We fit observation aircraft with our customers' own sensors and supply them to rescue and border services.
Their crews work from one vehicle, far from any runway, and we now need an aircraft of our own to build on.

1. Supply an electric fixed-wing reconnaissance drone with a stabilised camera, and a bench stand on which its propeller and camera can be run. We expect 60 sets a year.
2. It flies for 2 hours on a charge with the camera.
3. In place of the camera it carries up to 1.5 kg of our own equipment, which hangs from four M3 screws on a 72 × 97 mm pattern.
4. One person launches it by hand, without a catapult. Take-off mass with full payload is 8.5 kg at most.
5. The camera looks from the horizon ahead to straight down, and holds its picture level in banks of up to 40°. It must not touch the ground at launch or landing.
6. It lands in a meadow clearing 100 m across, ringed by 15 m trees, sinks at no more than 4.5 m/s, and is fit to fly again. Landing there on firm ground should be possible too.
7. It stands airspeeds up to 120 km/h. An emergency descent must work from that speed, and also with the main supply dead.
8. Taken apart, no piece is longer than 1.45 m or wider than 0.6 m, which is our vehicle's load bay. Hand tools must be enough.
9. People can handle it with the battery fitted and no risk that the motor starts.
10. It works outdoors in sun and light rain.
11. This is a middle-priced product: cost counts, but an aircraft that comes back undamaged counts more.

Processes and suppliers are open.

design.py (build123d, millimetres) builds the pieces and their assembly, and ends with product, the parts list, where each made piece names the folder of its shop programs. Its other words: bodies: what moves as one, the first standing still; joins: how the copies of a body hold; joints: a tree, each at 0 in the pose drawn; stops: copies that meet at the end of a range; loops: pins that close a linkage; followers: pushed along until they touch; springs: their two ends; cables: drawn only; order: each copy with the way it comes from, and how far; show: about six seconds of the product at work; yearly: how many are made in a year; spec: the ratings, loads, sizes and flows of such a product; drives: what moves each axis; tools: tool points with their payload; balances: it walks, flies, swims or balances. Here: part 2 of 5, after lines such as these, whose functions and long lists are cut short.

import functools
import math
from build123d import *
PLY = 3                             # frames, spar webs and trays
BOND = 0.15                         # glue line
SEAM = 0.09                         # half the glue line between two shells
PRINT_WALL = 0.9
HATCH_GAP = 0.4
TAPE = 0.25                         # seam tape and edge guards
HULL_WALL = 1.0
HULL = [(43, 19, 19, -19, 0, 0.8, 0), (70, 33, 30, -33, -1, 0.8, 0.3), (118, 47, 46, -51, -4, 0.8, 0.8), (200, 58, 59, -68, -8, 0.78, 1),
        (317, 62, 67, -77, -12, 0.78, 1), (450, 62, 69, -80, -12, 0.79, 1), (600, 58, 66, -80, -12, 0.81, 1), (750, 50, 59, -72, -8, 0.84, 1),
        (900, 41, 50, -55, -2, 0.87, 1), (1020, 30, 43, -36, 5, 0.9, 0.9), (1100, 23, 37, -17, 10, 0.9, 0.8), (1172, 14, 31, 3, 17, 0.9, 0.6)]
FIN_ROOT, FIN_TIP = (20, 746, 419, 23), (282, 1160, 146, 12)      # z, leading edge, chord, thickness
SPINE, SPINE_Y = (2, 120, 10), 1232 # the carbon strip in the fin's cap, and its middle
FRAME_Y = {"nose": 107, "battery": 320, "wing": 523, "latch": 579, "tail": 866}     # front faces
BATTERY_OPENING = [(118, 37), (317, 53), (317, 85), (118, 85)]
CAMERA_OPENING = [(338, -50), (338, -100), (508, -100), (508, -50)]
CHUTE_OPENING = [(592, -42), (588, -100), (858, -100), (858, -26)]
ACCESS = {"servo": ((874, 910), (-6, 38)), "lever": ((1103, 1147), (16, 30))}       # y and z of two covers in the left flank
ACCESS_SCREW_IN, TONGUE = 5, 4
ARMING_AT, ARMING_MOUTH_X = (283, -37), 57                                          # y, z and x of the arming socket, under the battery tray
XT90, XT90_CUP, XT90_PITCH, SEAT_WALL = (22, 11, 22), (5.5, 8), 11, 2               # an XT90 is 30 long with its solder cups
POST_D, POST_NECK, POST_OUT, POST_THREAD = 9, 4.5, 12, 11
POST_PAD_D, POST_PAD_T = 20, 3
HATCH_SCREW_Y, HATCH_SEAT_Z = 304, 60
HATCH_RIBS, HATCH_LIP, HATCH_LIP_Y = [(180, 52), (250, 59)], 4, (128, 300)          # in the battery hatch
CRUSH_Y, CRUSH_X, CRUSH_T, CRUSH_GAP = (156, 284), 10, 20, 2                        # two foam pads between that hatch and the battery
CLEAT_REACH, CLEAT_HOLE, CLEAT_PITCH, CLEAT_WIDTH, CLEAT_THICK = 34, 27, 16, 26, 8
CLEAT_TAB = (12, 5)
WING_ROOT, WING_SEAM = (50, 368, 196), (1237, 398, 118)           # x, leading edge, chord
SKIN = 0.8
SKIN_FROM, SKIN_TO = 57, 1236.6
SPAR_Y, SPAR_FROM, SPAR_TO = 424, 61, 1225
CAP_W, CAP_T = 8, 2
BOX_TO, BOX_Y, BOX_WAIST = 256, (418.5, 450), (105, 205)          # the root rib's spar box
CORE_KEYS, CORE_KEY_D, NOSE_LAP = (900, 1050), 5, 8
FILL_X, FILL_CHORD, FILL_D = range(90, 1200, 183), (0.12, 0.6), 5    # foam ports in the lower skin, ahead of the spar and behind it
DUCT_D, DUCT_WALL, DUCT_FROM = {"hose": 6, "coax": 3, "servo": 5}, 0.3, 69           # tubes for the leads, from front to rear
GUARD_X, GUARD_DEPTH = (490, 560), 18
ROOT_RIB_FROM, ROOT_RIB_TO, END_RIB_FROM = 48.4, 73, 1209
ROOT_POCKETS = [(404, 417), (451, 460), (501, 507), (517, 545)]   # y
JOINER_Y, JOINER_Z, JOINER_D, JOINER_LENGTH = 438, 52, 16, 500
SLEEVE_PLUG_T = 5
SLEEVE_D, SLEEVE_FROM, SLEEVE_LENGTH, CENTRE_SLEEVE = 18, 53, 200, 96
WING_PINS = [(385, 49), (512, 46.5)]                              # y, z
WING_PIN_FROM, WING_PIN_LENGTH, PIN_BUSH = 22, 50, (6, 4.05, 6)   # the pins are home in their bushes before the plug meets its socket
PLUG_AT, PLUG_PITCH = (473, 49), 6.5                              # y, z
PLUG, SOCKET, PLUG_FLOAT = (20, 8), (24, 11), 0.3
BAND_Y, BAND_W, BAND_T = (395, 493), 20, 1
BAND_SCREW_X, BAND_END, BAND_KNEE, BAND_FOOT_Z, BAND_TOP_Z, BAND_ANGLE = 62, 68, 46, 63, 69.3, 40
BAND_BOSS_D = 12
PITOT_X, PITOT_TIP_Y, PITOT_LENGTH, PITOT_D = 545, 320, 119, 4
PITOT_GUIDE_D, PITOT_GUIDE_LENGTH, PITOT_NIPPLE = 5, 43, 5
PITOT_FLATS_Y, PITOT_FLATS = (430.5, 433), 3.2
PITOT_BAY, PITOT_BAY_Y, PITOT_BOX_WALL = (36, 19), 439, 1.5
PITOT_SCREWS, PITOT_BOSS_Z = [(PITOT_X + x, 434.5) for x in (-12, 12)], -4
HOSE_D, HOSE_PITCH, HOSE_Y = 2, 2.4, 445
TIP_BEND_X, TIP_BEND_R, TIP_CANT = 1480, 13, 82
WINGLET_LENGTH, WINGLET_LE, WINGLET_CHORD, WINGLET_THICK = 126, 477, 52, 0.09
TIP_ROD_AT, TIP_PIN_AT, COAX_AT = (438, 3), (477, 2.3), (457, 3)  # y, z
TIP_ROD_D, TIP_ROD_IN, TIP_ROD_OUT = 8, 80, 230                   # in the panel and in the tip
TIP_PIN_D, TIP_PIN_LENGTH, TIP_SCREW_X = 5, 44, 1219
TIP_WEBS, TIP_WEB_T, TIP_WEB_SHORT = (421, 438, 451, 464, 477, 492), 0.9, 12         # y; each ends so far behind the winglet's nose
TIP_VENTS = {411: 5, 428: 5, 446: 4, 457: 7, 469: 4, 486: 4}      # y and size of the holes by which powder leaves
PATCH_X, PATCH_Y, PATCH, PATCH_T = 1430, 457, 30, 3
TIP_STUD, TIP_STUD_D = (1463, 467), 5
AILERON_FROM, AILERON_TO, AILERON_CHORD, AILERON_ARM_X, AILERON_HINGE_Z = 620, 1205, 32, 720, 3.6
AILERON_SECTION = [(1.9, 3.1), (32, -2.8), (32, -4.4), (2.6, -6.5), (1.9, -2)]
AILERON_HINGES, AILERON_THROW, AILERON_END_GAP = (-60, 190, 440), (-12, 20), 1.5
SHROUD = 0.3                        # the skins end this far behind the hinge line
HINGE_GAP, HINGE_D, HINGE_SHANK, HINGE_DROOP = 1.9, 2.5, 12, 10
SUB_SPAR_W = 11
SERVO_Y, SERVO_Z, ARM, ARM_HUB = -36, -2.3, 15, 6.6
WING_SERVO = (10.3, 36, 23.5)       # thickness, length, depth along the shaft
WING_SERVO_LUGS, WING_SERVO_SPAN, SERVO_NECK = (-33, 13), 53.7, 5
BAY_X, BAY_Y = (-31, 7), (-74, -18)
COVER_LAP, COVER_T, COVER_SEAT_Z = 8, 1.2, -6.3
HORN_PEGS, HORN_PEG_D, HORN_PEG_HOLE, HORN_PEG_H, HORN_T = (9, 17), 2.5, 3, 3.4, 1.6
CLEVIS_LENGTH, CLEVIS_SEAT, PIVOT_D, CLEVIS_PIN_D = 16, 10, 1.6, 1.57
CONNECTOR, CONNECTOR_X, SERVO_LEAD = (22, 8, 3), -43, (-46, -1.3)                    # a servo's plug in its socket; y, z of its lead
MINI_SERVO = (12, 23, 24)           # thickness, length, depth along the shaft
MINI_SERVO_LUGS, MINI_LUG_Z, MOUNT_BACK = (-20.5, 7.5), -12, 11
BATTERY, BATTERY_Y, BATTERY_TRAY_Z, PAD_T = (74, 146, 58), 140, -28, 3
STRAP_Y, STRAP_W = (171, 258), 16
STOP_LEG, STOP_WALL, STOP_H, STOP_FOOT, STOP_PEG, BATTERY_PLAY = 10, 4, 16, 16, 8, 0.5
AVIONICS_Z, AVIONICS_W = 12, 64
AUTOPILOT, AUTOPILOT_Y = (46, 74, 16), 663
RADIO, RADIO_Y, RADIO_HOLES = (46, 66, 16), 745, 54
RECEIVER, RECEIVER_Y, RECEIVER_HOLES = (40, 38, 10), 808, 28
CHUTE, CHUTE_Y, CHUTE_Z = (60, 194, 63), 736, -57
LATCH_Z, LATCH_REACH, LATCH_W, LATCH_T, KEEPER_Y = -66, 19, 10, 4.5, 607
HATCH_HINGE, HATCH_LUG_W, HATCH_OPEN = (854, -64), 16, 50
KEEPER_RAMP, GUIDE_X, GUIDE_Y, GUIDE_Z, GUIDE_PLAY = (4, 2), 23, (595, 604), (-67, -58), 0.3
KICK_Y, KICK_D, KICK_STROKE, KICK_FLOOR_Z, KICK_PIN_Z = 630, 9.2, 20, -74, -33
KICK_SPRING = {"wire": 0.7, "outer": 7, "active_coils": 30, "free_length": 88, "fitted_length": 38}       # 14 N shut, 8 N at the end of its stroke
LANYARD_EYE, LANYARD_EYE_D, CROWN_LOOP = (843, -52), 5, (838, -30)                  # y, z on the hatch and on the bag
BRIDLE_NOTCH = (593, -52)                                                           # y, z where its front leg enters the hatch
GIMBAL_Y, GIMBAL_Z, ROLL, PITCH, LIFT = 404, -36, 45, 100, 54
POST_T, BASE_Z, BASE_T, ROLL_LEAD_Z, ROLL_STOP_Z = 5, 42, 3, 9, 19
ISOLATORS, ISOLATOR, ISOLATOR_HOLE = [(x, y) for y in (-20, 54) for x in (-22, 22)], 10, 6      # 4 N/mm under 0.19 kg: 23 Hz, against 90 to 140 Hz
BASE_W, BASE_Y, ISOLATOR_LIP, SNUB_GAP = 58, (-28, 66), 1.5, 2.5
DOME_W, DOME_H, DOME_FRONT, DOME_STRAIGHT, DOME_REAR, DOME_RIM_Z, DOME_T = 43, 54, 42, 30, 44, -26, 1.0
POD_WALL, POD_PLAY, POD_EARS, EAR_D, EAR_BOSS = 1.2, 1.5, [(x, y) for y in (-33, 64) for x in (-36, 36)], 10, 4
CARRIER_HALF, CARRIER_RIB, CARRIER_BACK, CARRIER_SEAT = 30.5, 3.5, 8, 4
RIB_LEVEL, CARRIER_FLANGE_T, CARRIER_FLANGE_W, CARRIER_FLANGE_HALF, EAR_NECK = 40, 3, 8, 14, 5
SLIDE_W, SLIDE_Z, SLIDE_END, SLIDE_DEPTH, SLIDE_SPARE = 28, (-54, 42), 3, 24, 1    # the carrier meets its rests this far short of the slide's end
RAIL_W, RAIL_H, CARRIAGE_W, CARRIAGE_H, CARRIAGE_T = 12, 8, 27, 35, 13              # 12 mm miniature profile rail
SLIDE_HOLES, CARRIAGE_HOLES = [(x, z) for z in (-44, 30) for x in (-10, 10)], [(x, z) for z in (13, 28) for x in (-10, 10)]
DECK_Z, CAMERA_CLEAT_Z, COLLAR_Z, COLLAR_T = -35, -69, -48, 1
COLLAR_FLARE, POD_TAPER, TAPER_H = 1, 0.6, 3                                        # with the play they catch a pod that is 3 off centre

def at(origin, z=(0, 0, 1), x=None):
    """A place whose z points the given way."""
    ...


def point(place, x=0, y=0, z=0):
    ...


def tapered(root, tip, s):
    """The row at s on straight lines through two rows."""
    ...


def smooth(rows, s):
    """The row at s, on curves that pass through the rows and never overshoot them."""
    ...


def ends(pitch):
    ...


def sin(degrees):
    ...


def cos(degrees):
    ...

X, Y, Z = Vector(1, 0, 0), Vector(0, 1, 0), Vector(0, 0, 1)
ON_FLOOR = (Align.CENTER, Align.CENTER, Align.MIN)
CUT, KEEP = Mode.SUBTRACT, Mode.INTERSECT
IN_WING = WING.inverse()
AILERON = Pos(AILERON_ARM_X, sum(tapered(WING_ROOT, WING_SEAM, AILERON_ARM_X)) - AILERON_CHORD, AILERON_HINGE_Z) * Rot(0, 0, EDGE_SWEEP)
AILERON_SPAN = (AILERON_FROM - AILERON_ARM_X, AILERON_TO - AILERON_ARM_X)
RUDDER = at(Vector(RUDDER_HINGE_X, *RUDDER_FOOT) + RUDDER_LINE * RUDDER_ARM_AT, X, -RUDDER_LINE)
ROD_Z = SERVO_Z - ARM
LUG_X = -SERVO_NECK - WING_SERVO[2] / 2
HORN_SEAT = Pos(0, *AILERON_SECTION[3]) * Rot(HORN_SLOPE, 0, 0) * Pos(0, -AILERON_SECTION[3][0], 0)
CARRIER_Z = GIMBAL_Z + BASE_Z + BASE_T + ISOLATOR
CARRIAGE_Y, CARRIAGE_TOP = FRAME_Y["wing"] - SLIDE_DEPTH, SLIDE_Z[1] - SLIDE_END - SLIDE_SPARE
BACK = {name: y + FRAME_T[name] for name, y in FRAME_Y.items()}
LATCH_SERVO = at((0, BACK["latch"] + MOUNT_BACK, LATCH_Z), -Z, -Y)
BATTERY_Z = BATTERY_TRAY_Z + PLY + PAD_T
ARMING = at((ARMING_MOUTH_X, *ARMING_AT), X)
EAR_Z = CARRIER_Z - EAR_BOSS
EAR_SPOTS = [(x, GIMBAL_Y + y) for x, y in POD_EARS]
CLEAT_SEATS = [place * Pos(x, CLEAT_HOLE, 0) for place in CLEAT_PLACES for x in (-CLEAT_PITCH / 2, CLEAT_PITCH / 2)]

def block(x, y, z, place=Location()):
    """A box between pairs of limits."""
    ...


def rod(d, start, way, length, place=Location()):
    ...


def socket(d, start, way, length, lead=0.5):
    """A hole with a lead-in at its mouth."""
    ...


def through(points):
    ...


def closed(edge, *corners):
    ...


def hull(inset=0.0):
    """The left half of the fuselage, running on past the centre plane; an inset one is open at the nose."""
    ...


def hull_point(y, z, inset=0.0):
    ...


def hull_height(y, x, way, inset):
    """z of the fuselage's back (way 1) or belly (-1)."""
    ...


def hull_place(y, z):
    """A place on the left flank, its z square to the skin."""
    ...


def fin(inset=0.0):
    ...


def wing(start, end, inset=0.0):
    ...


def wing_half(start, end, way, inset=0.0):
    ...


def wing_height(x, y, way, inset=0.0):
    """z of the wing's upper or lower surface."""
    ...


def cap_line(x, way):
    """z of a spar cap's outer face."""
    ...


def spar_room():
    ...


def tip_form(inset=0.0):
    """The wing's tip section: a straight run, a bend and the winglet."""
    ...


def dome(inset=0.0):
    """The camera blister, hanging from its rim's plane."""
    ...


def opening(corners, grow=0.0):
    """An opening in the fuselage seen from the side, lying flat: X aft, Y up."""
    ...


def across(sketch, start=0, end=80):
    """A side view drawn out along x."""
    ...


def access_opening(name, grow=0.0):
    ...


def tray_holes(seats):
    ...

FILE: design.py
# One at each corner of the battery, which stands on its foot; a square peg keys it to the tray
def make_battery_stop():
    with BuildPart() as stop:
        with BuildSketch() as plan:
            with Locations((-STOP_WALL, -STOP_WALL)):
                Rectangle(STOP_WALL + STOP_LEG, STOP_WALL + STOP_LEG, align=(Align.MIN, Align.MIN))
            fillet(plan.vertices().sort_by(Axis((0, 0, 0), (1, 1, 0)))[0], STOP_WALL)
        extrude(amount=STOP_H)
        add(block((0, STOP_FOOT), (0, STOP_FOOT), (0, STOP_H)), mode=CUT)
        chamfer([edge for edge in stop.edges().group_by(Axis.Z)[-1] if min(edge.center().X, edge.center().Y) > -0.1], 1.5)
        add(block((0, STOP_FOOT), (0, STOP_FOOT), (0, PAD_T - 0.5)))
        with Locations((STOP_FOOT / 2, STOP_FOOT / 2, -PLY / 2)):
            Box(STOP_PEG, STOP_PEG, PLY)
    return stop.part


# Bonded under the battery tray and to the left flank; the arming socket is pushed into it from outside, up to its shoulder
def make_arming_seat():
    (width, height, depth), top = XT90, BATTERY_TRAY_Z - 0.1 - ARMING_AT[1]
    with BuildPart() as seat:
        add(block(ends(width + 2 * SEAT_WALL + 0.4), (-height / 2 - SEAT_WALL - 0.2, top), (-depth - SEAT_WALL, 10), ARMING))
        add(hull(HULL_WALL + BOND), mode=KEEP)
        add([block(ends(width + 0.4), ends(height + 0.4), (-depth, 10), ARMING),
             block(ends(XT90_PITCH + XT90_CUP[0] + 2), ends(XT90_CUP[0] + 2), (-2 * depth, 0), ARMING)], mode=CUT)
    return seat.part


# Beds the battery, one under each strap
def make_battery_pad():
    with BuildPart() as pad:
        with BuildSketch():
            RectangleRounded(BATTERY[0] - 2 * STOP_FOOT - 2, STRAP_W + 6, 3)
        extrude(amount=PAD_T)
    return pad.part


MODULE_SCREWS = [(0, y + s * pitch / 2) for y, pitch in ((RADIO_Y, RADIO_HOLES), (RECEIVER_Y, RECEIVER_HOLES)) for s in (-1, 1)]


# Lies above the parachute
def make_avionics_tray():
    front, rear = BACK["latch"] + CLEAT_HOLE - 5, FRAME_Y["tail"] - CLEAT_HOLE + 6
    with BuildPart() as tray:
        with BuildSketch():
            with Locations((0, (front + rear) / 2)):
                RectangleRounded(AVIONICS_W, rear - front, 5)
            with Locations(*tray_holes(CLEAT_SEATS[4:6]), *MODULE_SCREWS):
                Circle(1.7, mode=CUT)
            with Locations(*tray_holes(CLEAT_SEATS[6:])):
                SlotOverall(5.4, 3.4, rotation=90, mode=CUT)
            with Locations((0, RADIO_Y)):
                RectangleRounded(34, 36, 6, mode=CUT)
            with Locations((0, AUTOPILOT_Y + 5)):
                RectangleRounded(AUTOPILOT[0] - 20, AUTOPILOT[1] - 30, 4, mode=CUT)
            with Locations((0, front)):                             # passes the latch arm on the way in
                SlotOverall(18, 6.4, rotation=90, mode=CUT)
        extrude(amount=PLY)
    return tray.part


# Damps the autopilot
def make_autopilot_pad():
    with BuildPart() as pad:
        with BuildSketch():
            RectangleRounded(AUTOPILOT[0], AUTOPILOT[1], 4)
            RectangleRounded(AUTOPILOT[0] - 20, AUTOPILOT[1] - 20, 4, mode=CUT)
        extrude(amount=PAD_T)
    return pad.part


def hatch_skin(corners, ribs):
    """The left half of a hatch: the fuselage's skin inside an opening, and cross ribs at (y, z of their edge)."""
    with BuildPart() as room:
        add(hull(1.2))
        add([block((-20, 80), (y - 0.8, y + 0.8), (z, math.copysign(120, z))) for y, z in ribs], mode=CUT)
    with BuildPart() as skin:
        add(hull())
        add(across(opening(corners, -HATCH_GAP)), mode=KEEP)
        add(room.part, mode=CUT)
    return skin.part


def hatch_lip():
    """An upright wall inside the battery hatch's left edge, which reaches down behind the fuselage's rim."""
    rim = [(y, tapered(*BATTERY_OPENING[:2], y)[0]) for y in (HATCH_LIP_Y[0] + (HATCH_LIP_Y[1] - HATCH_LIP_Y[0]) * k / 6 for k in range(7))]
    outer = [(hull_point(y, z, HULL_WALL + 0.5).X, y) for y, z in rim]
    edges = [through([(x - t, y) for x, y in outer]) for t in (0, 1.2)]
    with BuildPart() as lip:
        with BuildSketch():
            add(Face(Wire([*edges, *(Edge.make_line(edges[0] @ end, edges[1] @ end) for end in (0, 1))])))
        extrude(amount=80, dir=Z)
        with BuildSketch(Plane.YZ):
            Polygon(*((y, z - HATCH_LIP) for y, z in rim[::6]), *((y, 80) for y, _ in rim[::-6]), align=None)
        extrude(amount=80, mode=KEEP)
        add(hull(0.6), mode=KEEP)
    return lip.part


# A tongue hooks under the skin in front, and one screw holds the rear. Two lips keep its edges on the fuselage's rim when it takes a landing
def make_battery_hatch():
    front = BATTERY_OPENING[0][0]
    head = Vector(0, HATCH_SCREW_Y, smooth(HULL, HATCH_SCREW_Y)[2] - 2.2)
    with BuildPart() as hatch:
        add(hatch_skin(BATTERY_OPENING, HATCH_RIBS))
        add(hatch_lip())
        with BuildPart(mode=Mode.PRIVATE) as tongue:
            add(hull(0.6) & block((0, 14), (front + 1, front + 12), (30, 80)))
            add(hull(HULL_WALL + 0.3) & block((0, 13), (front - 5, front + 6), (29, 80)))
            add(hull(2.8), mode=CUT)
        add(tongue.part)
        mirror(about=Plane.YZ)
        add(rod(11, (0, HATCH_SCREW_Y, HATCH_SEAT_Z), Z, head.Z - HATCH_SEAT_Z + 1.3))
        add([rod(3.4, head, -Z, 10), rod(6.4, head, Z, 10)], mode=CUT)
    return hatch.part


# Two are bonded in the battery hatch. Their closed-cell foam crushes at 0.15 MPa: they stop the pack with 770 N over 9 mm
def make_crush_pad():
    """X aft, Y up."""
    (front, rear), low = CRUSH_Y, BATTERY_Z + BATTERY[2] + CRUSH_GAP
    roof = [(y, hull_height(y, CRUSH_X + CRUSH_T / 2, 1, 1.2)) for y in (rear + (front - rear) * k / 4 for k in range(5))]
    with BuildPart() as pad:
        with BuildSketch():
            add(Face(closed(through(roof), (front, low), (rear, low))))
            with Locations(*((y, z - 0.5) for y, z in HATCH_RIBS)):
                Rectangle(3, 10, align=(Align.CENTER, Align.MIN), mode=CUT)
        extrude(amount=CRUSH_T)
    return pad.part


# Takes the battery hatch's screw; its gutter leads rain from the hatch's rear seam to the flanks, past the power board
def make_hatch_block():
    front, low = HATCH_SCREW_Y + 6, HATCH_SEAT_Z - 9
    with BuildPart() as gutter:
        add(hull(3) & block((0, 70), (front + 1, FRAME_Y["battery"]), (low, 80)))
        add(hull(1.6) & block((0, 70), (front, front + 1), (low, 80)))
        add(hull(4), mode=CUT)
        mirror(about=Plane.YZ)
    with BuildPart() as post:
        add(block((-8, 8), (HATCH_SCREW_Y - 6, FRAME_Y["battery"]), (HATCH_SEAT_Z - 11, HATCH_SEAT_Z)))
        fillet(post.edges().filter_by(Axis.Z).group_by(Axis.Y)[0], 6)
        with Locations((0, FRAME_Y["battery"] + PLY / 2, HATCH_SEAT_Z - 7)):
            Box(CLEAT_TAB[0], PLY, CLEAT_TAB[1])
        add([block((-8, 8), (front, FRAME_Y["battery"]), (HATCH_SEAT_Z, smooth(HULL, front)[2] - 3.4)), gutter.part])
        add(rod(4, (0, HATCH_SCREW_Y, HATCH_SEAT_Z), -Z, 11), mode=CUT)
    return post.part


def dome_plan(grow):
    with BuildSketch() as plan:
        with Locations((0, GIMBAL_Y)):
            Ellipse(DOME_W + grow, DOME_FRONT + grow)
        with Locations((0, GIMBAL_Y + DOME_STRAIGHT)):
            Ellipse(DOME_W + grow, DOME_REAR + grow)
        with Locations((0, GIMBAL_Y)):
            Rectangle(2 * (DOME_W + grow), DOME_STRAIGHT, align=(Align.CENTER, Align.MIN))
    return plan.sketch


def dome_taper(low, grow_low, grow_high):
    """A lead-in round the blister's plan."""
    return Solid.make_loft([(Plane.XY.offset(z) * dome_plan(grow)).wire() for z, grow in ((low, grow_low), (low + TAPER_H, grow_high))], True)


# Closes the belly round the camera's pod, which slides in its flared collar
def make_camera_hatch():
    inside = POD_WALL + POD_PLAY
    with BuildPart() as collar:
        extrude(Plane.XY.offset(COLLAR_Z) * dome_plan(inside + COLLAR_T), amount=-50)
        add(dome_taper(COLLAR_Z, inside + COLLAR_T, inside + COLLAR_T + COLLAR_FLARE))
        split(bisect_by=Plane.YZ)
        add(hull(0.6), mode=KEEP)
    with BuildPart() as hatch:
        add(hatch_skin(CAMERA_OPENING, []))
        add(collar.part)
        for seat in CLEAT_SEATS[:4]:
            if seat.position.X > 0:
                add(rod(9, seat.position, -Z, 20) & hull(0.5))
        mirror(about=Plane.YZ)
        extrude(Plane.XY.offset(COLLAR_Z) * dome_plan(inside), amount=-50, mode=CUT)
        add(dome_taper(COLLAR_Z, inside, inside + COLLAR_FLARE), mode=CUT)
        for seat in CLEAT_SEATS[:4]:
            add([rod(3.4, seat.position, -Z, 20), rod(6.4, seat.position - Z * 3, -Z, 20)], mode=CUT)
    return hatch.part


# Screwed under the carrier, it holds the blister; a ledge under each isolator catches the gimbal in a hard landing
def make_camera_pod():
    ledge = GIMBAL_Z + BASE_Z - ISOLATOR_LIP - SNUB_GAP
    with BuildPart() as ledges:
        for x, y in ISOLATORS:
            with BuildSketch(Plane.XZ.offset(-GIMBAL_Y - y)):
                side, tip = round(math.copysign(1, x)), abs(x) - 3
                corners = [(tip, ledge), (tip, ledge - 1.5), (DOME_W, ledge - 6), (DOME_W, ledge)]
                Polygon(*((side * u, z) for u, z in corners[::side]), align=None)
            extrude(amount=ISOLATOR_HOLE / 2, both=True)
        extrude(dome_plan(POD_WALL / 2), amount=50, both=True, mode=KEEP)
    with BuildPart() as pod:
        extrude(Plane.XY.offset(EAR_Z) * dome_plan(POD_WALL), amount=DOME_RIM_Z - EAR_Z)
        add(dome_taper(DOME_RIM_Z - TAPER_H, POD_WALL - POD_TAPER, POD_WALL))
        with BuildSketch(Plane.XY.offset(EAR_Z)):
            for x, y in EAR_SPOTS:
                with Locations((x - math.copysign(5, x), y)):
                    SlotCenterToCenter(10, EAR_D)
        extrude(amount=-PLY)
        extrude(Plane.XY.offset(DOME_RIM_Z + 0.1) * dome_plan(BOND), amount=-10, mode=CUT)
        extrude(Plane.XY.offset(DOME_RIM_Z) * dome_plan(-DOME_T), amount=3, mode=CUT)
        extrude(Plane.XY.offset(DOME_RIM_Z + 2) * dome_plan(BOND), amount=50, mode=CUT)
        add(ledges.part.solids())
        add([rod(3.4, (*spot, EAR_Z), -Z, PLY) for spot in EAR_SPOTS], mode=CUT)
    return pod.part


# On the camera lift's carriage. The gimbal hangs from it on four isolators; the pod, or another payload, takes its four inserts
def make_payload_carrier():
    front, back, top = EAR_SPOTS[0][1] - EAR_D / 2, CARRIAGE_Y - CARRIER_BACK, CARRIER_Z + PLY
    with BuildPart() as carrier:
        with BuildSketch(Plane.XY.offset(CARRIER_Z)):
            with Locations((0, front)):
                Rectangle(2 * CARRIER_HALF, CARRIAGE_Y - front, align=(Align.CENTER, Align.MIN))
            with Locations(*((0, y) for _, y in EAR_SPOTS[::2])):
                SlotCenterToCenter(2 * EAR_SPOTS[1][0], EAR_D)
            for y, width, length in ((10, 30, 70), (15, 48, 44), (75, 36, 22)):
                with Locations((0, GIMBAL_Y + y)):
                    RectangleRounded(width, length, 6, mode=CUT)
            with Locations(*((x, GIMBAL_Y + y) for x, y in ISOLATORS)):
                Circle(ISOLATOR_HOLE / 2, mode=CUT)
        extrude(amount=PLY)
        with BuildSketch(Plane.YZ.offset(CARRIER_HALF - CARRIER_RIB), Plane.YZ.offset(-CARRIER_HALF)):
            Polygon((front + 2, top), (back, top), (back, CARRIAGE_TOP), (back - RIB_LEVEL, CARRIAGE_TOP), (front + 2, top + 3), align=None)
        extrude(amount=CARRIER_RIB)
        with BuildSketch(Plane.XZ.offset(-CARRIAGE_Y)):
            low = CARRIAGE_TOP - CARRIAGE_H
            Polygon((-CARRIER_HALF, CARRIAGE_TOP), (-CARRIER_HALF, CARRIER_Z), (-SLIDE_W / 2, low), (SLIDE_W / 2, low), (CARRIER_HALF, CARRIER_Z),
                    (CARRIER_HALF, CARRIAGE_TOP), align=None)
            with Locations(*CARRIAGE_HOLES):
                Circle(1.7, mode=CUT)
        extrude(amount=CARRIER_BACK)
        # A flange with two gussets leads the ribs' pull to the upper screws
        with BuildSketch(Plane.XY.offset(CARRIAGE_TOP - CARRIER_FLANGE_T)):
            inner = CARRIER_HALF - CARRIER_RIB
            Polygon((-inner, back), (-inner, back - RIB_LEVEL), (-CARRIER_FLANGE_HALF, back - CARRIER_FLANGE_W),
                    (CARRIER_FLANGE_HALF, back - CARRIER_FLANGE_W), (inner, back - RIB_LEVEL), (inner, back), align=None)
        extrude(amount=CARRIER_FLANGE_T)
        add([rod(6.4, (x, CARRIAGE_Y - CARRIER_SEAT, z), -Y, CARRIER_BACK - CARRIER_SEAT) for x, z in CARRIAGE_HOLES], mode=CUT)
        # The ears' bosses reach in under the ribs
        with BuildSketch(Plane.XY.offset(EAR_Z)):
            with Locations(*((x - math.copysign(EAR_NECK / 2, x), y) for x, y in EAR_SPOTS)):
                SlotCenterToCenter(EAR_NECK, EAR_D)
        extrude(amount=EAR_BOSS)
        add([rod(4, (*spot, EAR_Z), Z, EAR_BOSS + PLY) for spot in EAR_SPOTS], mode=CUT)
    return carrier.part


# The camera's window
def make_camera_blister():
    with BuildPart() as blister:
        add(dome())
        add(dome(DOME_T), mode=CUT)
        split(bisect_by=Plane.XY.offset(-2), keep=Keep.BOTTOM)
    return blister.part


def hinge_fork(x, lift=0.0):
    """A lug from the hatch's hinge pin up into the fuselage."""
    y, z = HATCH_HINGE
    return [rod(7, (x[0], y, z), X, x[1] - x[0]), block(x, (y - 3.5, y + 3.5), (z, z + 9 + lift))]


# Hooked on a pin at the rear and guided in front. Unlatched it is kicked open, slips off the pin and draws the canopy out of its bag.
# A lanyard through its eye keeps it, with bag and plunger, on the canopy's crown
def make_parachute_hatch():
    y, z = HATCH_HINGE
    half, web = HATCH_LUG_W / 2, LATCH_SERVO.position.Y + LATCH_REACH + 1
    lip, flat, fin_x = LATCH_Z + HORN_T / 2 + 0.05, LATCH_W / 2 - 2, GUIDE_X - GUIDE_PLAY
    with BuildPart() as hatch:
        add(hatch_skin(CHUTE_OPENING, [(CHUTE_Y + s, CHUTE_Z) for s in (-80, 0, 80)]))
        add(block((0, flat + KEEPER_RAMP[0]), (web, web + 4), (-90, LATCH_Z + 5)) & hull(0.6))        # the keeper, its ramped lip and its foot
        with BuildSketch(Plane.XZ.offset(-web)):
            edge = flat + KEEPER_RAMP[0]
            Polygon((0, lip), (flat, lip), (edge, lip + KEEPER_RAMP[1]), (edge, LATCH_Z + 5), (0, LATCH_Z + 5), align=None)
        extrude(amount=web - KEEPER_Y)
        with BuildPart(mode=Mode.PRIVATE) as fin_guide:
            with BuildSketch(Plane.XZ.offset(-GUIDE_Y[1])):
                top = GUIDE_Z[1] - 2
                Polygon((fin_x - 3, -90), (fin_x, -90), (fin_x, top - 3), (fin_x - 1.5, top), (fin_x - 3, top), align=None)
            extrude(amount=GUIDE_Y[1] - GUIDE_Y[0])
        add(fin_guide.part & hull(0.6))
        add(block((0, LATCH_W / 2), (KEEPER_Y, CHUTE_Y - 80), (-90, LATCH_Z - 9)) & hull(0.6))
        add(block((half, half + 6.6), (y - 11, y + 10), (-80, -40)), mode=CUT)
        add(hinge_fork((0, half), -3))
        add(block((0, half), (y - 16, y), (z + 2, z + 6)))
        add(block((0, half), (0, 9), (-3.5, 0), Pos(0, y, z) * Rot(-HATCH_OPEN, 0, 0)))               # this heel levers the hook off the pin
        eye_y, eye_z = LANYARD_EYE
        add([rod(LANYARD_EYE_D + 5, (0, eye_y, eye_z), X, 3), block((0, 3), (eye_y - 4, eye_y + 4), (z + 4, eye_z))])
        add(socket(LANYARD_EYE_D, (3, eye_y, eye_z), -X, 3), mode=CUT)
        mirror(about=Plane.YZ)
        add([rod(3.4, (-20, y, z), X, 40), block((-half, half), (y, y + 10), (z - 1.7, z + 1.7)), rod(12, (0, *BRIDLE_NOTCH), X, 80)], mode=CUT)
        add(rod(KICK_D + 2.8, (0, KICK_Y, KICK_FLOOR_Z - 3), Z, KICK_PIN_Z + KICK_STROKE + 8 - KICK_FLOOR_Z))     # the plunger's barrel
        add(rod(KICK_D + 0.6, (0, KICK_Y, KICK_FLOOR_Z), Z, 80), mode=CUT)
        with BuildSketch(Plane.YZ):
            with Locations((KICK_Y, KICK_PIN_Z + (KICK_STROKE - 1) / 2)):
                SlotOverall(KICK_STROKE + 3.1, 2.6, rotation=90)
        extrude(amount=10, both=True, mode=CUT)
    return hatch.part


KICK_SEAT_Z = KICK_FLOOR_Z + KICK_SPRING["fitted_length"]


# Pushes the hatch off the avionics tray, in any attitude; a cross pin keeps it in its barrel
def make_kick_plunger():
    with BuildPart() as plunger:
        add(rod(KICK_D, (0, 0, KICK_FLOOR_Z + 14), Z, AVIONICS_Z - 0.02 - KICK_FLOOR_Z - 14))
        fillet(plunger.edges().sort_by(Axis.Z)[-1], KICK_D / 2 - 0.5)
        add([rod(KICK_SPRING["outer"] + 0.4, (0, 0, KICK_SEAT_Z), -Z, 30), rod(2.1, (-10, 0, KICK_PIN_Z), X, 20)], mode=CUT)
    return plunger.part


def make_kick_spring():
    return tube(KICK_SPRING["outer"], KICK_SPRING["outer"] - 2 * KICK_SPRING["wire"], KICK_SPRING["fitted_length"])


# Keyed and bonded to the latch frame; the parachute hatch's two fins slide between its cheeks
def make_hatch_guide():
    with BuildPart() as guide:
        add([block((0, GUIDE_X + 4), (BACK["latch"], BACK["latch"] + 3), GUIDE_Z), block((GUIDE_X, GUIDE_X + 4), (BACK["latch"], GUIDE_Y[1]), GUIDE_Z)])
        mirror(about=Plane.YZ)
        with Locations((0, BACK["latch"] - PLY / 2, sum(GUIDE_Z) / 2)):
            Box(CLEAT_TAB[0], PLY, CLEAT_TAB[1])
    return guide.part


def access_screw(name):
    (_, rear), heights = ACCESS[name]
    return hull_place(rear - ACCESS_SCREW_IN, sum(heights) / 2)


def access_cover(name):
    """Flush in the left flank: a tongue hooks under the skin in front, and one screw holds the rear."""
    (front, _), heights = ACCESS[name]
    z = sum(heights) / 2
    with BuildPart() as tongue:
        add(hull(0.6) & block((5, 70), (front + 1, front + 6), (z - 4, z + 4)))
        add(hull(HULL_WALL + 0.3) & block((5, 70), (front - TONGUE, front + 4), (z - 3, z + 3)))
        add(hull(2.5), mode=CUT)
    with BuildPart() as cover:
        add(hull())
        add(across(access_opening(name, -HATCH_GAP)), mode=KEEP)
        add(hull(HULL_WALL), mode=CUT)
        add(tongue.part)
        add(rod(2.4, (0, 0, -3), Z, 6, access_screw(name)), mode=CUT)
    return cover.part


# Over the elevator's servo and front clevis
def make_elevator_servo_cover():
    return access_cover("servo")


# Over the elevator's lever and rear clevis
def make_elevator_lever_cover():
    return access_cover("lever")


# Bonded behind the skin by its tail; takes a cover's screw
def make_cover_tab():
    with BuildPart() as tab:
        with BuildSketch(Plane.YZ.offset(-3.5)):
            Polygon((-4, -3), (4, -3), (4, -0.8), (1.5, 0), (-1.5, 0), (-4, -0.8), align=None)
        extrude(amount=ACCESS_SCREW_IN + 13.5)
        add(rod(6, (0, 0, -1), -Z, 8.5))
        add(rod(1.8, (0, 0, 0), -Z, 9.5), mode=CUT)
    return tab.part


# Keyed and bonded on the latch servo's arm, whose screw is reached through it
def make_latch():
    with BuildPart() as latch:
        with BuildSketch(Plane.XY.offset(-HORN_T / 2)):
            SlotCenterPoint((0, (LATCH_REACH - LATCH_W / 2) / 2), (0, 0), LATCH_W)
        extrude(amount=LATCH_T)
        add(rod(LATCH_W, (0, 0, 0), -Z, 2.6))
        with BuildSketch(Plane.XY.offset(HORN_T / 2 + 0.1)):
            add(arm_plan(0.1))
        extrude(amount=-5, mode=CUT)
        add([rod(ARM_HUB + 0.2, (0, 0, 1.4), -Z, 5), rod(4.5, (0, 0, 0), Z, LATCH_T)], mode=CUT)
    return latch.part


def arm_plan(grow=0.0):
    """A servo's arm, from its shaft along Y."""
    with BuildSketch() as plan:
        Polygon((3 + grow, 0), (2.2 + grow, ARM), (-2.2 - grow, ARM), (-3 - grow, 0), align=None)
        with Locations((0, ARM)):
            Circle(2.2 + grow)
    return plan.sketch


# Bonded to the tail frame
def make_hatch_hinge():
    y, z = HATCH_HINGE
    inner = HATCH_LUG_W / 2 + 0.3
    with BuildPart() as hinge:
        add(hinge_fork((inner, inner + 6), 3))
        add(block((0, inner + 6), (y - 3.5, FRAME_Y["tail"]), (z + 9, z + 12)))
        add(block((0, inner + 6), (FRAME_Y["tail"] - 3, FRAME_Y["tail"]), (z + 9, z + 22)))
        add(block((inner, inner + 6), (y, y + 9), (z, z + 3)))
        add(block((0, inner + 6), (y + 5, y + 9), (z, z + 3)))      # the hatch's heel lands on this bar
        mirror(about=Plane.YZ)
        add(rod(3.4, (-20, y, z), X, 40), mode=CUT)
    return hinge.part


# For the elevator and latch servos
def make_servo_mount():
    """Holds a mini servo by its lugs; its back is bonded to a frame."""
    thick, length, depth = MINI_SERVO
    low, high = MINI_SERVO_LUGS
    with BuildPart() as mount:
        add(block((-thick / 2, MOUNT_BACK), (low - 3.5, high + 3.5), (MINI_LUG_Z - 11, MINI_LUG_Z)))
        add(block((-thick, thick / 2 + 0.3), (low + 2.3, high - 2.3), (-40, 0)), mode=CUT)
        add(block((thick / 2 + 0.3, MOUNT_BACK), (low - 3.5, high + 3.5), (MINI_LUG_Z - 17, MINI_LUG_Z)))
        add([rod(1.8, (0, y, MINI_LUG_Z), -Z, 11) for y in MINI_SERVO_LUGS], mode=CUT)
    return mount.part


# Two on each flank, screwed through the skin
def make_strap_post():
    with BuildPart() as post:
        with BuildSketch(Plane.XZ):
            r, neck = POST_D / 2, POST_NECK / 2
            Polygon((0, -POST_THREAD), (1.5, -POST_THREAD), (2, 0.5 - POST_THREAD), (2, 0), (r, 0), (r, 2), (neck, 2), (neck, POST_OUT - 3),
                    (r - 1, POST_OUT - 3), (r - 1, POST_OUT - 1), (r - 2, POST_OUT), (0, POST_OUT), align=None)
        revolve()
    return post.part


# Bedded in filled epoxy behind each post, to spread a pull over the thin skin
def make_post_pad():
    with BuildPart() as pad:
        with BuildSketch(Plane.XZ):
            Polygon((2.15, 0), (POST_D / 2, 0), (POST_PAD_D / 2, 1), (POST_PAD_D / 2, POST_PAD_T), (2.15, POST_PAD_T), align=None)
        revolve()
    return pad.part


# ================================================================ wing
def bay_outline(grow=0.0, side=1):
    """The opening for a wing servo, in hinge coordinates."""
    with BuildSketch() as outline:
        with Locations((side * sum(BAY_X) / 2, sum(BAY_Y) / 2)):
            RectangleRounded(BAY_X[1] - BAY_X[0] + 2 * grow, BAY_Y[1] - BAY_Y[0] + 2 * grow, 2)
    return outline.sketch


def pitot_bay(grow=0.0):
    with BuildSketch() as outline:
        with Locations((PITOT_X, PITOT_BAY_Y)):
            RectangleRounded(PITOT_BAY[0] + 2 * grow, PITOT_BAY[1] + 2 * grow, 2)
    return outline.sketch


FILL_PORTS = [(x, le + share * chord) for x in FILL_X for le, chord in [tapered(WING_ROOT, WING_SEAM, x)] for share in FILL_CHORD]

def skin_cuts(way, side):
    """What the router takes out of a left-hand skin: way 1 upper, -1 lower."""
    flat = Pos(0, 0, -AILERON_HINGE_Z) * AILERON
    with BuildSketch() as cuts:
        with Locations(flat * Pos(sum(AILERON_SPAN) / 2, SHROUD + 20)):
            RectangleRounded(AILERON_TO - AILERON_FROM, 40, 1.6)
        if way > 0:
            for y in BAND_Y:
                spot = point(IN_WING, BAND_SCREW_X, y, BAND_FOOT_Z - 3)
                with Locations((spot.X - 6, spot.Y)):
                    SlotCenterToCenter(12, BAND_BOSS_D + 1, mode=Mode.ADD)
        else:
            add(flat * bay_outline())
            with Locations((TIP_SCREW_X, TIP_PIN_AT[0])):
                Circle(3)
            with Locations(*FILL_PORTS):
                Circle(FILL_D / 2)
            if side > 0:
                add(pitot_bay())
        if side > 0:
            with Locations((PITOT_X, tapered(WING_ROOT, WING_SEAM, PITOT_X)[0] - 2)):
                RectangleRounded(PITOT_GUIDE_D + 0.4, 12, 1.6)
    return cuts.sketch


def wing_skin(way, side):
    with BuildPart() as skin:
        add(wing_half(SKIN_FROM, SKIN_TO, way))
        add(wing_half(SKIN_FROM - 10, SKIN_TO + 10, way, SKIN), mode=CUT)
        add(block((0, 1300), (300, 600), (way * SEAM, way * 30)), mode=KEEP)
        extrude(skin_cuts(way, side), amount=30, both=True, mode=CUT)
        if side < 0:
            mirror(about=Plane.YZ, mode=Mode.REPLACE)
    return skin.part


def make_left_upper_wing_skin():
    return wing_skin(1, 1)


def make_left_lower_wing_skin():
    return wing_skin(-1, 1)


def make_right_upper_wing_skin():
    return wing_skin(1, -1)


def make_right_lower_wing_skin():
    return wing_skin(-1, -1)


def web_middle(x):
    return (cap_line(x, 1) + cap_line(x, -1)) / 2


# Lies between two carbon caps, unbroken from root to tip
def make_spar_web():
    """X along the span, Y up; the foam core keys through two holes near the tip."""
    with BuildPart() as web:
        with BuildSketch():
            Polygon(*((x, cap_line(x, way) - way * (CAP_T + 0.05)) for x, way in ((SPAR_FROM, -1), (SPAR_TO, -1), (SPAR_TO, 1), (SPAR_FROM, 1))),
                    align=None)
            with Locations(*((x, web_middle(x)) for x in CORE_KEYS)):
                Circle(CORE_KEY_D / 2, mode=CUT)
            with Locations((PITOT_X, 0)):
                Circle(PITOT_GUIDE_D / 2 + 0.1, mode=CUT)
        extrude(amount=PLY / 2, both=True)
    return web.part


def nose_zone(depth):
    """All that lies less than depth behind the leading edge."""
    edge = [(x, tapered(WING_ROOT, WING_SEAM, x)[0] + depth, -30) for x in (1300, 0)]
    return Solid.extrude(Face(Wire.make_polygon([(0, 300, -30), (1300, 300, -30), *edge])), Z * 60)


def nose_tape(span, inset, depth, side):
    """A tape laid round the leading edge; the left one is pierced for the pitot tube."""
    with BuildPart() as tape:
        add(wing(*span, inset))
        add(nose_zone(depth), mode=KEEP)
        add(wing(span[0] - 5, span[1] + 5, inset + TAPE), mode=CUT)
        if side > 0:
            add(rod(PITOT_GUIDE_D + 0.2, (PITOT_X, PITOT_TIP_Y, 0), Y, PITOT_LENGTH), mode=CUT)
        else:
            mirror(about=Plane.YZ, mode=Mode.REPLACE)
    return tape.part


CORE_X = (ROOT_RIB_TO + 0.1, END_RIB_FROM - 0.1)


def seam_tape(side):
    """Laps the skins' seam from inside"""
    return nose_tape(CORE_X, SKIN + BOND, NOSE_LAP, side)


def edge_guard(side):
    return nose_tape(GUARD_X, -0.12 - TAPE, GUARD_DEPTH, side)


COAX_WAY = (-58, 5.2)               # y, z of the antenna lead's way over the aileron servo
PLUG_Y = {name: PLUG_AT[0] + PLUG_PITCH * k for k, name in enumerate(DUCT_D, -1)}
PITOT_BOX = [[middle + s * (size / 2 + PITOT_BOX_WALL) for s in (-1, 1)] for middle, size in zip((PITOT_X, PITOT_BAY_Y), PITOT_BAY)]
# Straight tubes keep the leads' ways open in the foam: diameter, inner end, outer end
DUCTS = {name: (DUCT_D[name], point(IN_WING, DUCT_FROM, PLUG_Y[name], PLUG_AT[1]), end)
         for name, end in (("hose", Vector(PITOT_BOX[0][0] - 0.2, HOSE_Y, 0)), ("coax", point(AILERON, BAY_X[0] - 3.1, *COAX_WAY)),
                           ("servo", point(AILERON, CONNECTOR_X - CONNECTOR[0] / 2 - 0.1, *SERVO_LEAD)))}
DUCTS["outer coax"] = (DUCT_D["coax"], point(AILERON, BAY_X[1] + 2.1, *COAX_WAY), Vector(END_RIB_FROM + 10, *COAX_AT))


def duct_place(name):
    _, start, end = DUCTS[name]
    return at(start, end - start)


def duct_length(name):
    _, start, end = DUCTS[name]
    return (end - start).length


def duct_room(name, overrun=1.0):
    return rod(DUCTS[name][0] + 0.2, (0, 0, -overrun), Z, duct_length(name) + 2 * overrun, duct_place(name))


def wing_core(side):
    """Rigid foam, poured while two hollow beds clamp the bonded skins from outside. Each cell is filled from the root outward through seven
    ports in the lower skin: a shot runs 183 at most, the next port vents it and shows that it is full, and the plugs are cut flush and painted.
    It backs both skins all over, so they wrinkle at 22 MPa; sun and 6 g give 9."""
    with BuildPart() as plugs:
        add([rod(FILL_D - 0.2, (*port, -2), -Z, 10) for port in FILL_PORTS])
        add(wing(*CORE_X, 0.1), mode=KEEP)
    with BuildPart() as core:
        add(wing(*CORE_X, SKIN + 0.12))
        add(nose_zone(NOSE_LAP + 0.2), mode=CUT)
        add(wing(*CORE_X, SKIN + BOND + TAPE + 0.1) & nose_zone(NOSE_LAP + 0.2))
        add(plugs.part.solids())
        for room in (*spar_room(), block((0, BOX_TO + 0.1), (BOX_Y[0] - 0.1, BOX_Y[1] + 0.1), (-30, 30)),
                     block((WING_SEAM[0] - TIP_ROD_IN - 3.1, 1300), (SPAR_Y, TIP_ROD_AT[0] + 7.1), (-30, 30)),
                     block((AILERON_SPAN[0] - 0.2, 600), (-HINGE_GAP - SUB_SPAR_W - 0.1, 60), (-30, 30), AILERON),
                     block((BAY_X[0] - 3.1, BAY_X[1] + 2.1), (BAY_Y[0] - 2.1, 0), (-30, 30), AILERON), AILERON * connector_sleeve(1.5),
                     block(*(ends(size + 0.2) for size in CONNECTOR), AILERON * Pos(CONNECTOR_X, *SERVO_LEAD)),
                     *(duct_room(name) for name in DUCTS if side > 0 or name != "hose")):
            add(room, mode=CUT)
        add([rod(CORE_KEY_D - 0.2, (x, SPAR_Y - PLY, web_middle(x)), Y, 2 * PLY) for x in CORE_KEYS])
        if side > 0:
            add(rod(PITOT_GUIDE_D + 0.2, (PITOT_X, PITOT_TIP_Y, 0), Y, SPAR_Y - PITOT_TIP_Y), mode=CUT)
            (inner, outer), (_, rear) = PITOT_BOX
            add(block((inner - 0.1, outer + 0.1), (SPAR_Y, rear + 0.1), (-30, 30)), mode=CUT)
        else:
            mirror(about=Plane.YZ, mode=Mode.REPLACE)
    return core.part


# Bonded behind the spar and open below: it keeps the foam off the pitot tube's two hose joints
def make_pitot_box():
    span, (_, rear) = PITOT_BOX
    with BuildPart() as room:
        extrude(pitot_bay(), amount=-20)
        add(Solid.extrude(pitot_bay().face(), Z * 20) & wing(span[0] - 5, span[1] + 5, SKIN + BOND + 1.2))
        add([block((x - 3, x + 3), (SPAR_Y, y + 3), (PITOT_BOSS_Z, 20)) for x, y in PITOT_SCREWS], mode=CUT)
    with BuildPart() as box:
        add(wing(*span, SKIN + BOND))
        add(block((0, 1300), (SPAR_Y, rear), (-30, 30)), mode=KEEP)
        add([room.part, *spar_room()], mode=CUT)
        add([rod(PITOT_D + 0.6, (PITOT_X, SPAR_Y, 0), Y, 10), rod(DUCT_D["hose"] - 2 * DUCT_WALL, (span[0], HOSE_Y, 0), X, 5),
             *(rod(1.8, (*spot, PITOT_BOSS_Z), Z, 9) for spot in PITOT_SCREWS)], mode=CUT)
    return box.part


PITOT_SEAT_Z = PITOT_BOSS_Z - 2.5


# Its fork straddles two flats on the pitot tube. With it off, the hoses come off and the tube pulls out forward
def make_pitot_cover():
    (inner, outer), (front, rear) = PITOT_BOX[0], PITOT_FLATS_Y
    with BuildPart() as posts:
        add([rod(7.4, (*spot, PITOT_BOSS_Z), -Z, 10) for spot in PITOT_SCREWS])
        add(block((PITOT_X - 4.5, PITOT_X + 4.5), (front + 0.25, rear - 0.25), (-20, PITOT_D / 2)))
        add(block(ends(PITOT_FLATS + 0.5), (front, rear), (-PITOT_D / 2 - 0.3, 10), Pos(PITOT_X, 0, 0)), mode=CUT)
        add(wing(inner - 8, outer + 8, -0.2 - COVER_T / 2), mode=KEEP)
    with BuildPart() as cover:
        extrude(pitot_bay(COVER_LAP / 2), amount=-30)
        add(wing(inner - 10, outer + 10, -0.2 - COVER_T), mode=KEEP)
        add(wing(inner - 9, outer + 9, -0.2), mode=CUT)
        add(posts.part.solids())
        add([rod(2.4, (*spot, 0), -Z, 30) for spot in PITOT_SCREWS], mode=CUT)
        add([rod(4.8, (*spot, PITOT_SEAT_Z), -Z, 30) for spot in PITOT_SCREWS], mode=CUT)
    return cover.part


# Holds two pins, the plug and the inserts of the bands' screws. Its spar box, of the wing's full depth, beds sleeve, web and caps:
# the joiner's couple of 540 N at 6 g is 2 MPa of shear in the box, and 2.1 MPa in each cap's bond
@functools.cache
def root_rib():
    def pocket(y):
        return wing(ROOT_RIB_FROM + 8, ROOT_RIB_TO + 5, SKIN + 2.2) & block((0, 100), y, (-30, 30))
    with BuildPart() as root:
        add(wing(SKIN_FROM - 1, BOX_TO, SKIN + BOND))
        add([block((ROOT_RIB_TO, 300), span, (-30, 30)) for span in ((300, BOX_Y[0]), (BOX_Y[1], 600))], mode=CUT)
        add(block(BOX_WAIST, (JOINER_Y + 1, 600), (-30, 30)), mode=CUT)
        add(wing(ROOT_RIB_FROM - 3, SKIN_FROM - 0.2))
        add(block((0, ROOT_RIB_FROM), (300, 600), (0, 100), IN_WING), mode=CUT)
        add(IN_WING * hull(-0.3), mode=CUT)
        add([rod(BAND_BOSS_D, (BAND_SCREW_X, y, BAND_FOOT_Z), -Z, 12, IN_WING) for y in BAND_Y])
        add([*map(pocket, ROOT_POCKETS), *spar_room()], mode=CUT)
        add([rod(6, (BAND_SCREW_X, y, BAND_FOOT_Z), -Z, 9.5, IN_WING) for y in BAND_Y], mode=CUT)
        add(rod(SLEEVE_D + 0.2, (40, JOINER_Y, JOINER_Z), X, BOX_TO, IN_WING), mode=CUT)
        add([rod(4.1, (WING_PIN_FROM, *spot), X, WING_PIN_LENGTH, IN_WING) for spot in WING_PINS], mode=CUT)
        add(block((40, DUCT_FROM), ends(PLUG[0] + 0.2), ends(PLUG[1] + 0.2), IN_WING * Pos(0, *PLUG_AT)), mode=CUT)
        add([duct_room("coax"), duct_room("servo")], mode=CUT)
    return root.part


def make_left_root_rib():
    with BuildPart() as root:
        add(root_rib())
        add(duct_room("hose"), mode=CUT)
    return root.part


def make_right_root_rib():
    return mirror(root_rib(), Plane.YZ)


TIP_SCREW = at((TIP_SCREW_X, TIP_PIN_AT[0], TIP_PIN_AT[1] - TIP_PIN_D / 2 - 1.4), -Z)


# Closes the panel, and takes the tip's joiner and pin
@functools.cache
def make_left_end_rib():
    y, z = TIP_ROD_AT
    start = WING_SEAM[0] - TIP_ROD_IN
    with BuildPart() as end:
        add(wing(start - 3, SKIN_TO, SKIN + BOND))
        add([block((1100, END_RIB_FROM), span, (-20, 20)) for span in ((300, SPAR_Y + PLY / 2), (y + 7, 600))], mode=CUT)
        for span in ((403, SPAR_Y - 6), (y + 7, COAX_AT[0] - 4), (COAX_AT[0] + 4, TIP_PIN_AT[0] - 5), (TIP_PIN_AT[0] + 5, 496)):
            add(wing(END_RIB_FROM - 5, SKIN_TO - 2, SKIN + 1.6) & block((1100, 1300), span, (-20, 20)), mode=CUT)
        add([*spar_room(), socket(TIP_ROD_D + 0.2, (SKIN_TO, y, z), -X, TIP_ROD_IN),
             socket(TIP_PIN_D + 0.2, (SKIN_TO, *TIP_PIN_AT), -X, TIP_PIN_LENGTH / 2 + 2)], mode=CUT)
        add([rod(5, (SKIN_TO, *COAX_AT), -X, 10), rod(2.8, (0, 0, 0), -Z, 4, TIP_SCREW), rod(5.6, (0, 0, 0), Z, 5, TIP_SCREW)], mode=CUT)
        add(duct_room("outer coax", 9), mode=CUT)
    return end.part


def make_right_end_rib():
    return mirror(make_left_end_rib(), Plane.YZ)


PATCH_PLACE = at((PATCH_X, PATCH_Y, wing_height(PATCH_X, PATCH_Y, 1) - PATCH_T + 0.1),
                 Vector(0, wing_height(PATCH_X, PATCH_Y - 5, 1) - wing_height(PATCH_X, PATCH_Y + 5, 1), 10))


# Hollow, with a recess for the antenna. Its carbon joiner runs out to the bend as its spar, and six webs back the skins up into the winglet
@functools.cache
def make_left_wing_tip():
    seam, (y, z), half = WING_SEAM[0], TIP_ROD_AT, PATCH / 2 + 0.2
    foot = tapered(WING_ROOT, WING_SEAM, TIP_BEND_X)[0]
    heights = [min(tapered((foot, TIP_BEND_R), (WINGLET_LE, WINGLET_LENGTH), web - TIP_WEB_SHORT)[0], WINGLET_LENGTH - 20) for web in TIP_WEBS]
    with BuildPart() as room:
        add(tip_form(PRINT_WALL))
        for member in (*(block((seam, 1600), (web - TIP_WEB_T / 2, web + TIP_WEB_T / 2), (-20, top)) for web, top in zip(TIP_WEBS, heights)),
                       rod(TIP_ROD_D + 2.2, (seam, y, z), X, TIP_ROD_OUT + 2), block((seam, seam + 12), (y - 6, y + 5.5), (-20, 20)),
                       block((seam, seam + TIP_PIN_LENGTH / 2 + 2), (TIP_PIN_AT[0] - 4, TIP_PIN_AT[0] + 4), (-20, 20)),
                       block((-half - 1, half + 1), (-half - 1, half + 1), (-1, 9), PATCH_PLACE)):
            add(member, mode=CUT)
    with BuildPart() as tip:
        add(tip_form())
        add(room.part, mode=CUT)
        add(rod(TIP_STUD_D, (*TIP_STUD, wing_height(*TIP_STUD, 1) - 0.5), Z, 1.4))
        add([socket(TIP_ROD_D + 0.2, (seam, y, z), X, TIP_ROD_OUT), socket(TIP_PIN_D + 0.1, (seam, *TIP_PIN_AT), X, TIP_PIN_LENGTH / 2)], mode=CUT)
        add(rod(5, (seam, y, z), X, TIP_ROD_OUT + 5), mode=CUT)
        add([rod(d, (seam, s, COAX_AT[1]), X, 6) for s, d in TIP_VENTS.items()], mode=CUT)
        add([block((-half, half), (-half, half), (0, 9), PATCH_PLACE), block((-half - 0.5, -2), (-2.5, 2.5), (-2, 1), PATCH_PLACE)], mode=CUT)
    return tip.part


def make_right_wing_tip():
    return mirror(make_left_wing_tip(), Plane.YZ)


def joiner_rod(d, length, screws):
    with BuildPart() as bar:
        Cylinder(d / 2, length, rotation=(0, 90, 0))
        with Locations(*((x, 0, 0) for x in screws)):
            Cylinder(1.25, d, mode=CUT)                             # M2.5
    return bar.part


# Inside each wing
def make_sleeve_plug():
    """Closes a wing's sleeve and keeps the joiner in the middle; it gives where the sleeves are bonded a little short."""
    with BuildPart() as plug:
        Cylinder(JOINER_D / 2 - 0.1, SLEEVE_PLUG_T, align=ON_FLOOR)
    return plug.part


# Bonded into the tip behind its joiner. It takes the twist, and the screw near its free end keeps the tip on; the joiner has no hole
def make_tip_pin():
    return joiner_rod(TIP_PIN_D, TIP_PIN_LENGTH, [TIP_SCREW_X - WING_SEAM[0]])


def band_profile():
    """Corners of the band's underside, from its middle outward."""
    return [(0, BAND_TOP_Z), (BAND_KNEE, BAND_TOP_Z), (BAND_KNEE + (BAND_TOP_Z - BAND_FOOT_Z) * cos(BAND_ANGLE) / sin(BAND_ANGLE), BAND_FOOT_Z),
            (BAND_END, BAND_FOOT_Z)]


# Ties the two panels together over the fuselage
def make_wing_band():
    under = band_profile()
    shift = BAND_T * math.tan(math.radians(BAND_ANGLE / 2))
    over = [(x + shift * (0 < i < 3), z + BAND_T) for i, (x, z) in enumerate(under)]
    with BuildPart() as band:
        with BuildSketch(Plane.XZ) as side:
            Polygon(*under, *over[::-1], align=None)
            for corner, radius in ((under[1], BAND_T), (over[1], 2 * BAND_T), (under[2], 2 * BAND_T), (over[2], BAND_T)):
                fillet(side.vertices().sort_by_distance(corner)[0], radius)
        extrude(amount=BAND_W / 2, both=True)
        fillet(band.edges().filter_by(Axis.Z).group_by(Axis.X)[-1], 5)
        add(rod(5.5, (BAND_SCREW_X, 0, 0), Z, 100), mode=CUT)
        mirror(about=Plane.YZ)
    return band.part


# ================================================================ control surfaces
def hinge_holes(stations, way, droop=HINGE_DROOP, place=Location()):
    """Holes for the hinges' shanks: way 1 in the moving surface, -1 in the fixed one."""
    return [rod(HINGE_D + 0.1, (x, 0, 0), (0, way * cos(droop), -sin(droop)), HINGE_SHANK + 0.5, place) for x in stations]


def horn_holes(place=Location()):
    return [rod(HORN_PEG_HOLE, (0, y, -0.5), Z, HORN_PEG_H + 0.7, place * HORN_SEAT) for y in HORN_PEGS]


def aileron(side):
    start, end = AILERON_SPAN[0] + AILERON_END_GAP, AILERON_SPAN[1] - AILERON_END_GAP
    with BuildPart() as strip:
        with BuildSketch(Plane.YZ.offset(start)):
            Polygon(*AILERON_SECTION[::-1], align=None)
        extrude(amount=end - start)
        add(hinge_holes(AILERON_HINGES, 1) + horn_holes(), mode=CUT)
        if side < 0:
            mirror(about=Plane.YZ, mode=Mode.REPLACE)
    return strip.part


# A sawn strip of trailing edge, drilled for its hinges and horn
def make_left_aileron():
    return aileron(1)


def make_right_aileron():
    return aileron(-1)


def sub_spar_section():
    def height(y, way):
        spots = [point(AILERON, x, y) for x in AILERON_SPAN]
        return way * min(way * wing_height(p.X, p.Y, way, SKIN + 0.1) for p in spots) - AILERON_HINGE_Z
    return [(y, round(height(y, way), 1)) for y, way in ((-HINGE_GAP - SUB_SPAR_W, -1), (-HINGE_GAP, -1), (-HINGE_GAP, 1),
                                                         (-HINGE_GAP - SUB_SPAR_W, 1))]


SUB_SPAR_MIDDLE, SUB_SPAR_LENGTH = AILERON_HINGES[1], 580


# Closes the wing ahead of the aileron and takes its hinges
def make_aileron_spar():
    with BuildPart() as strip:
        with BuildSketch(Plane.YZ):
            Polygon(*sub_spar_section(), align=None)
        extrude(amount=SUB_SPAR_LENGTH / 2, both=True)
        add([rod(HINGE_D + 0.1, (x - SUB_SPAR_MIDDLE, 0, 0), (0, -cos(HINGE_DROOP), -sin(HINGE_DROOP)), 20) for x in AILERON_HINGES], mode=CUT)
    return strip.part


# Set on two pegs; the same on both ailerons and the rudder
def make_horn():
    seat = [point(HORN_SEAT, 0, y, -0.5) for y in (6.5, 19)]
    with BuildPart() as horn:
        with BuildSketch(Plane.YZ):
            Polygon((seat[0].Y, seat[0].Z), (-1.9, ROD_Z + 1.7), (1.3, ROD_Z - 2.2), (seat[1].Y, seat[1].Z), align=None)
            with Locations((0, ROD_Z)):
                Circle(2.6)
                Circle(PIVOT_D / 2, mode=CUT)
        extrude(amount=HORN_T / 2, both=True)
        add(block((-4, 4), (5.5, 21), (-1.5, 0), HORN_SEAT))
        add([rod(HORN_PEG_D, (0, y, 0), Z, HORN_PEG_H, HORN_SEAT) for y in HORN_PEGS])
    return horn.part


def connector_sleeve(wall, side=1, start=BAY_X[0]):
    """Round a servo's connector, whose socket is bonded in it; the plug pulls out into the bay."""
    return block((side * start, side * (CONNECTOR_X - 4)), ends(CONNECTOR[1] + 2 * wall), ends(CONNECTOR[2] + 2 * wall), Pos(0, *SERVO_LEAD))


def servo_room(side=1):
    """What a wing servo, its arm, connector and cover screws take out of their seat, in hinge coordinates."""
    thick, length, depth = WING_SERVO
    front, rear = SERVO_Y + WING_SERVO_LUGS[0] + 4.7, SERVO_Y + WING_SERVO_LUGS[1] - 4.7
    room = [block((side * (-SERVO_NECK - depth - 0.3), side * 4), (front, rear), (-30, 30)),
            block((side * BAY_X[0], side * BAY_X[1]), BAY_Y, (-30, SERVO_Z + 1)),
            connector_sleeve(0.1, side, LUG_X)]
    return room + [rod(1.8, (side * LUG_X, SERVO_Y + y, SERVO_Z), Z, 6.2) for y in WING_SERVO_LUGS]


# Bonded between the wing's skins
@functools.cache
def make_left_servo_frame():
    with BuildPart() as seat:
        add(AILERON.inverse() * wing(AILERON_ARM_X - 50, AILERON_ARM_X + 30, SKIN + BOND))
        add(block((BAY_X[0] - 3, BAY_X[1] + 2), (BAY_Y[0] - 2, BAY_Y[1] + 2), (-30, 30)), mode=KEEP)
        add(connector_sleeve(1.3))
        add([*servo_room(), rod(3, (-50, *COAX_WAY), X, 80)], mode=CUT)
    return seat.part


def make_right_servo_frame():
    return mirror(make_left_servo_frame(), Plane.YZ)


def servo_cover(outside, inside, lap, side):
    """A lid that lies on the skin, between two forms; its two bosses clamp the servo's lugs."""
    lugs = [(side * LUG_X, SERVO_Y + y) for y in WING_SERVO_LUGS]
    with BuildPart() as bosses:
        add([rod(7.4, (*spot, SERVO_Z - 1), -Z, 15) for spot in lugs])
    with BuildPart() as room:
        add(inside)
        add(bosses.part.solids(), mode=CUT)
        add(block((-60, 60), (-100, 10), (SERVO_Z - 1, 30)))
    with BuildPart() as cover:
        extrude(bay_outline(lap, side), amount=-30)
        add(outside, mode=KEEP)
        add(room.part, mode=CUT)
        add([block((-2, 2), (SERVO_Y - 10, SERVO_Y + 10), (-30, 0)), *(rod(2.4, (*spot, 0), -Z, 30) for spot in lugs)], mode=CUT)
        add([rod(4.8, (*spot, COVER_SEAT_Z), -Z, 30) for spot in lugs], mode=CUT)
    return cover.part


# Under the wing
@functools.cache
def make_left_servo_cover():
    outside, inside = (AILERON.inverse() * wing(AILERON_ARM_X - 60 - t, AILERON_ARM_X + 40 + t, -0.2 - t) for t in (COVER_T, 0))
    return servo_cover(outside, inside, COVER_LAP / 2, 1)


def make_right_servo_cover():
    return mirror(make_left_servo_cover(), Plane.YZ)


def make_rudder_servo_cover():
    return servo_cover(*(RUDDER.inverse() * fin(-0.2 - t) for t in (COVER_T, 0)), 1.5 * COVER_LAP, -1)


FIN_SPINE = Pos(0, SPINE_Y, FIN_TIP[0] - SPINE[2] / 2 - 0.1)
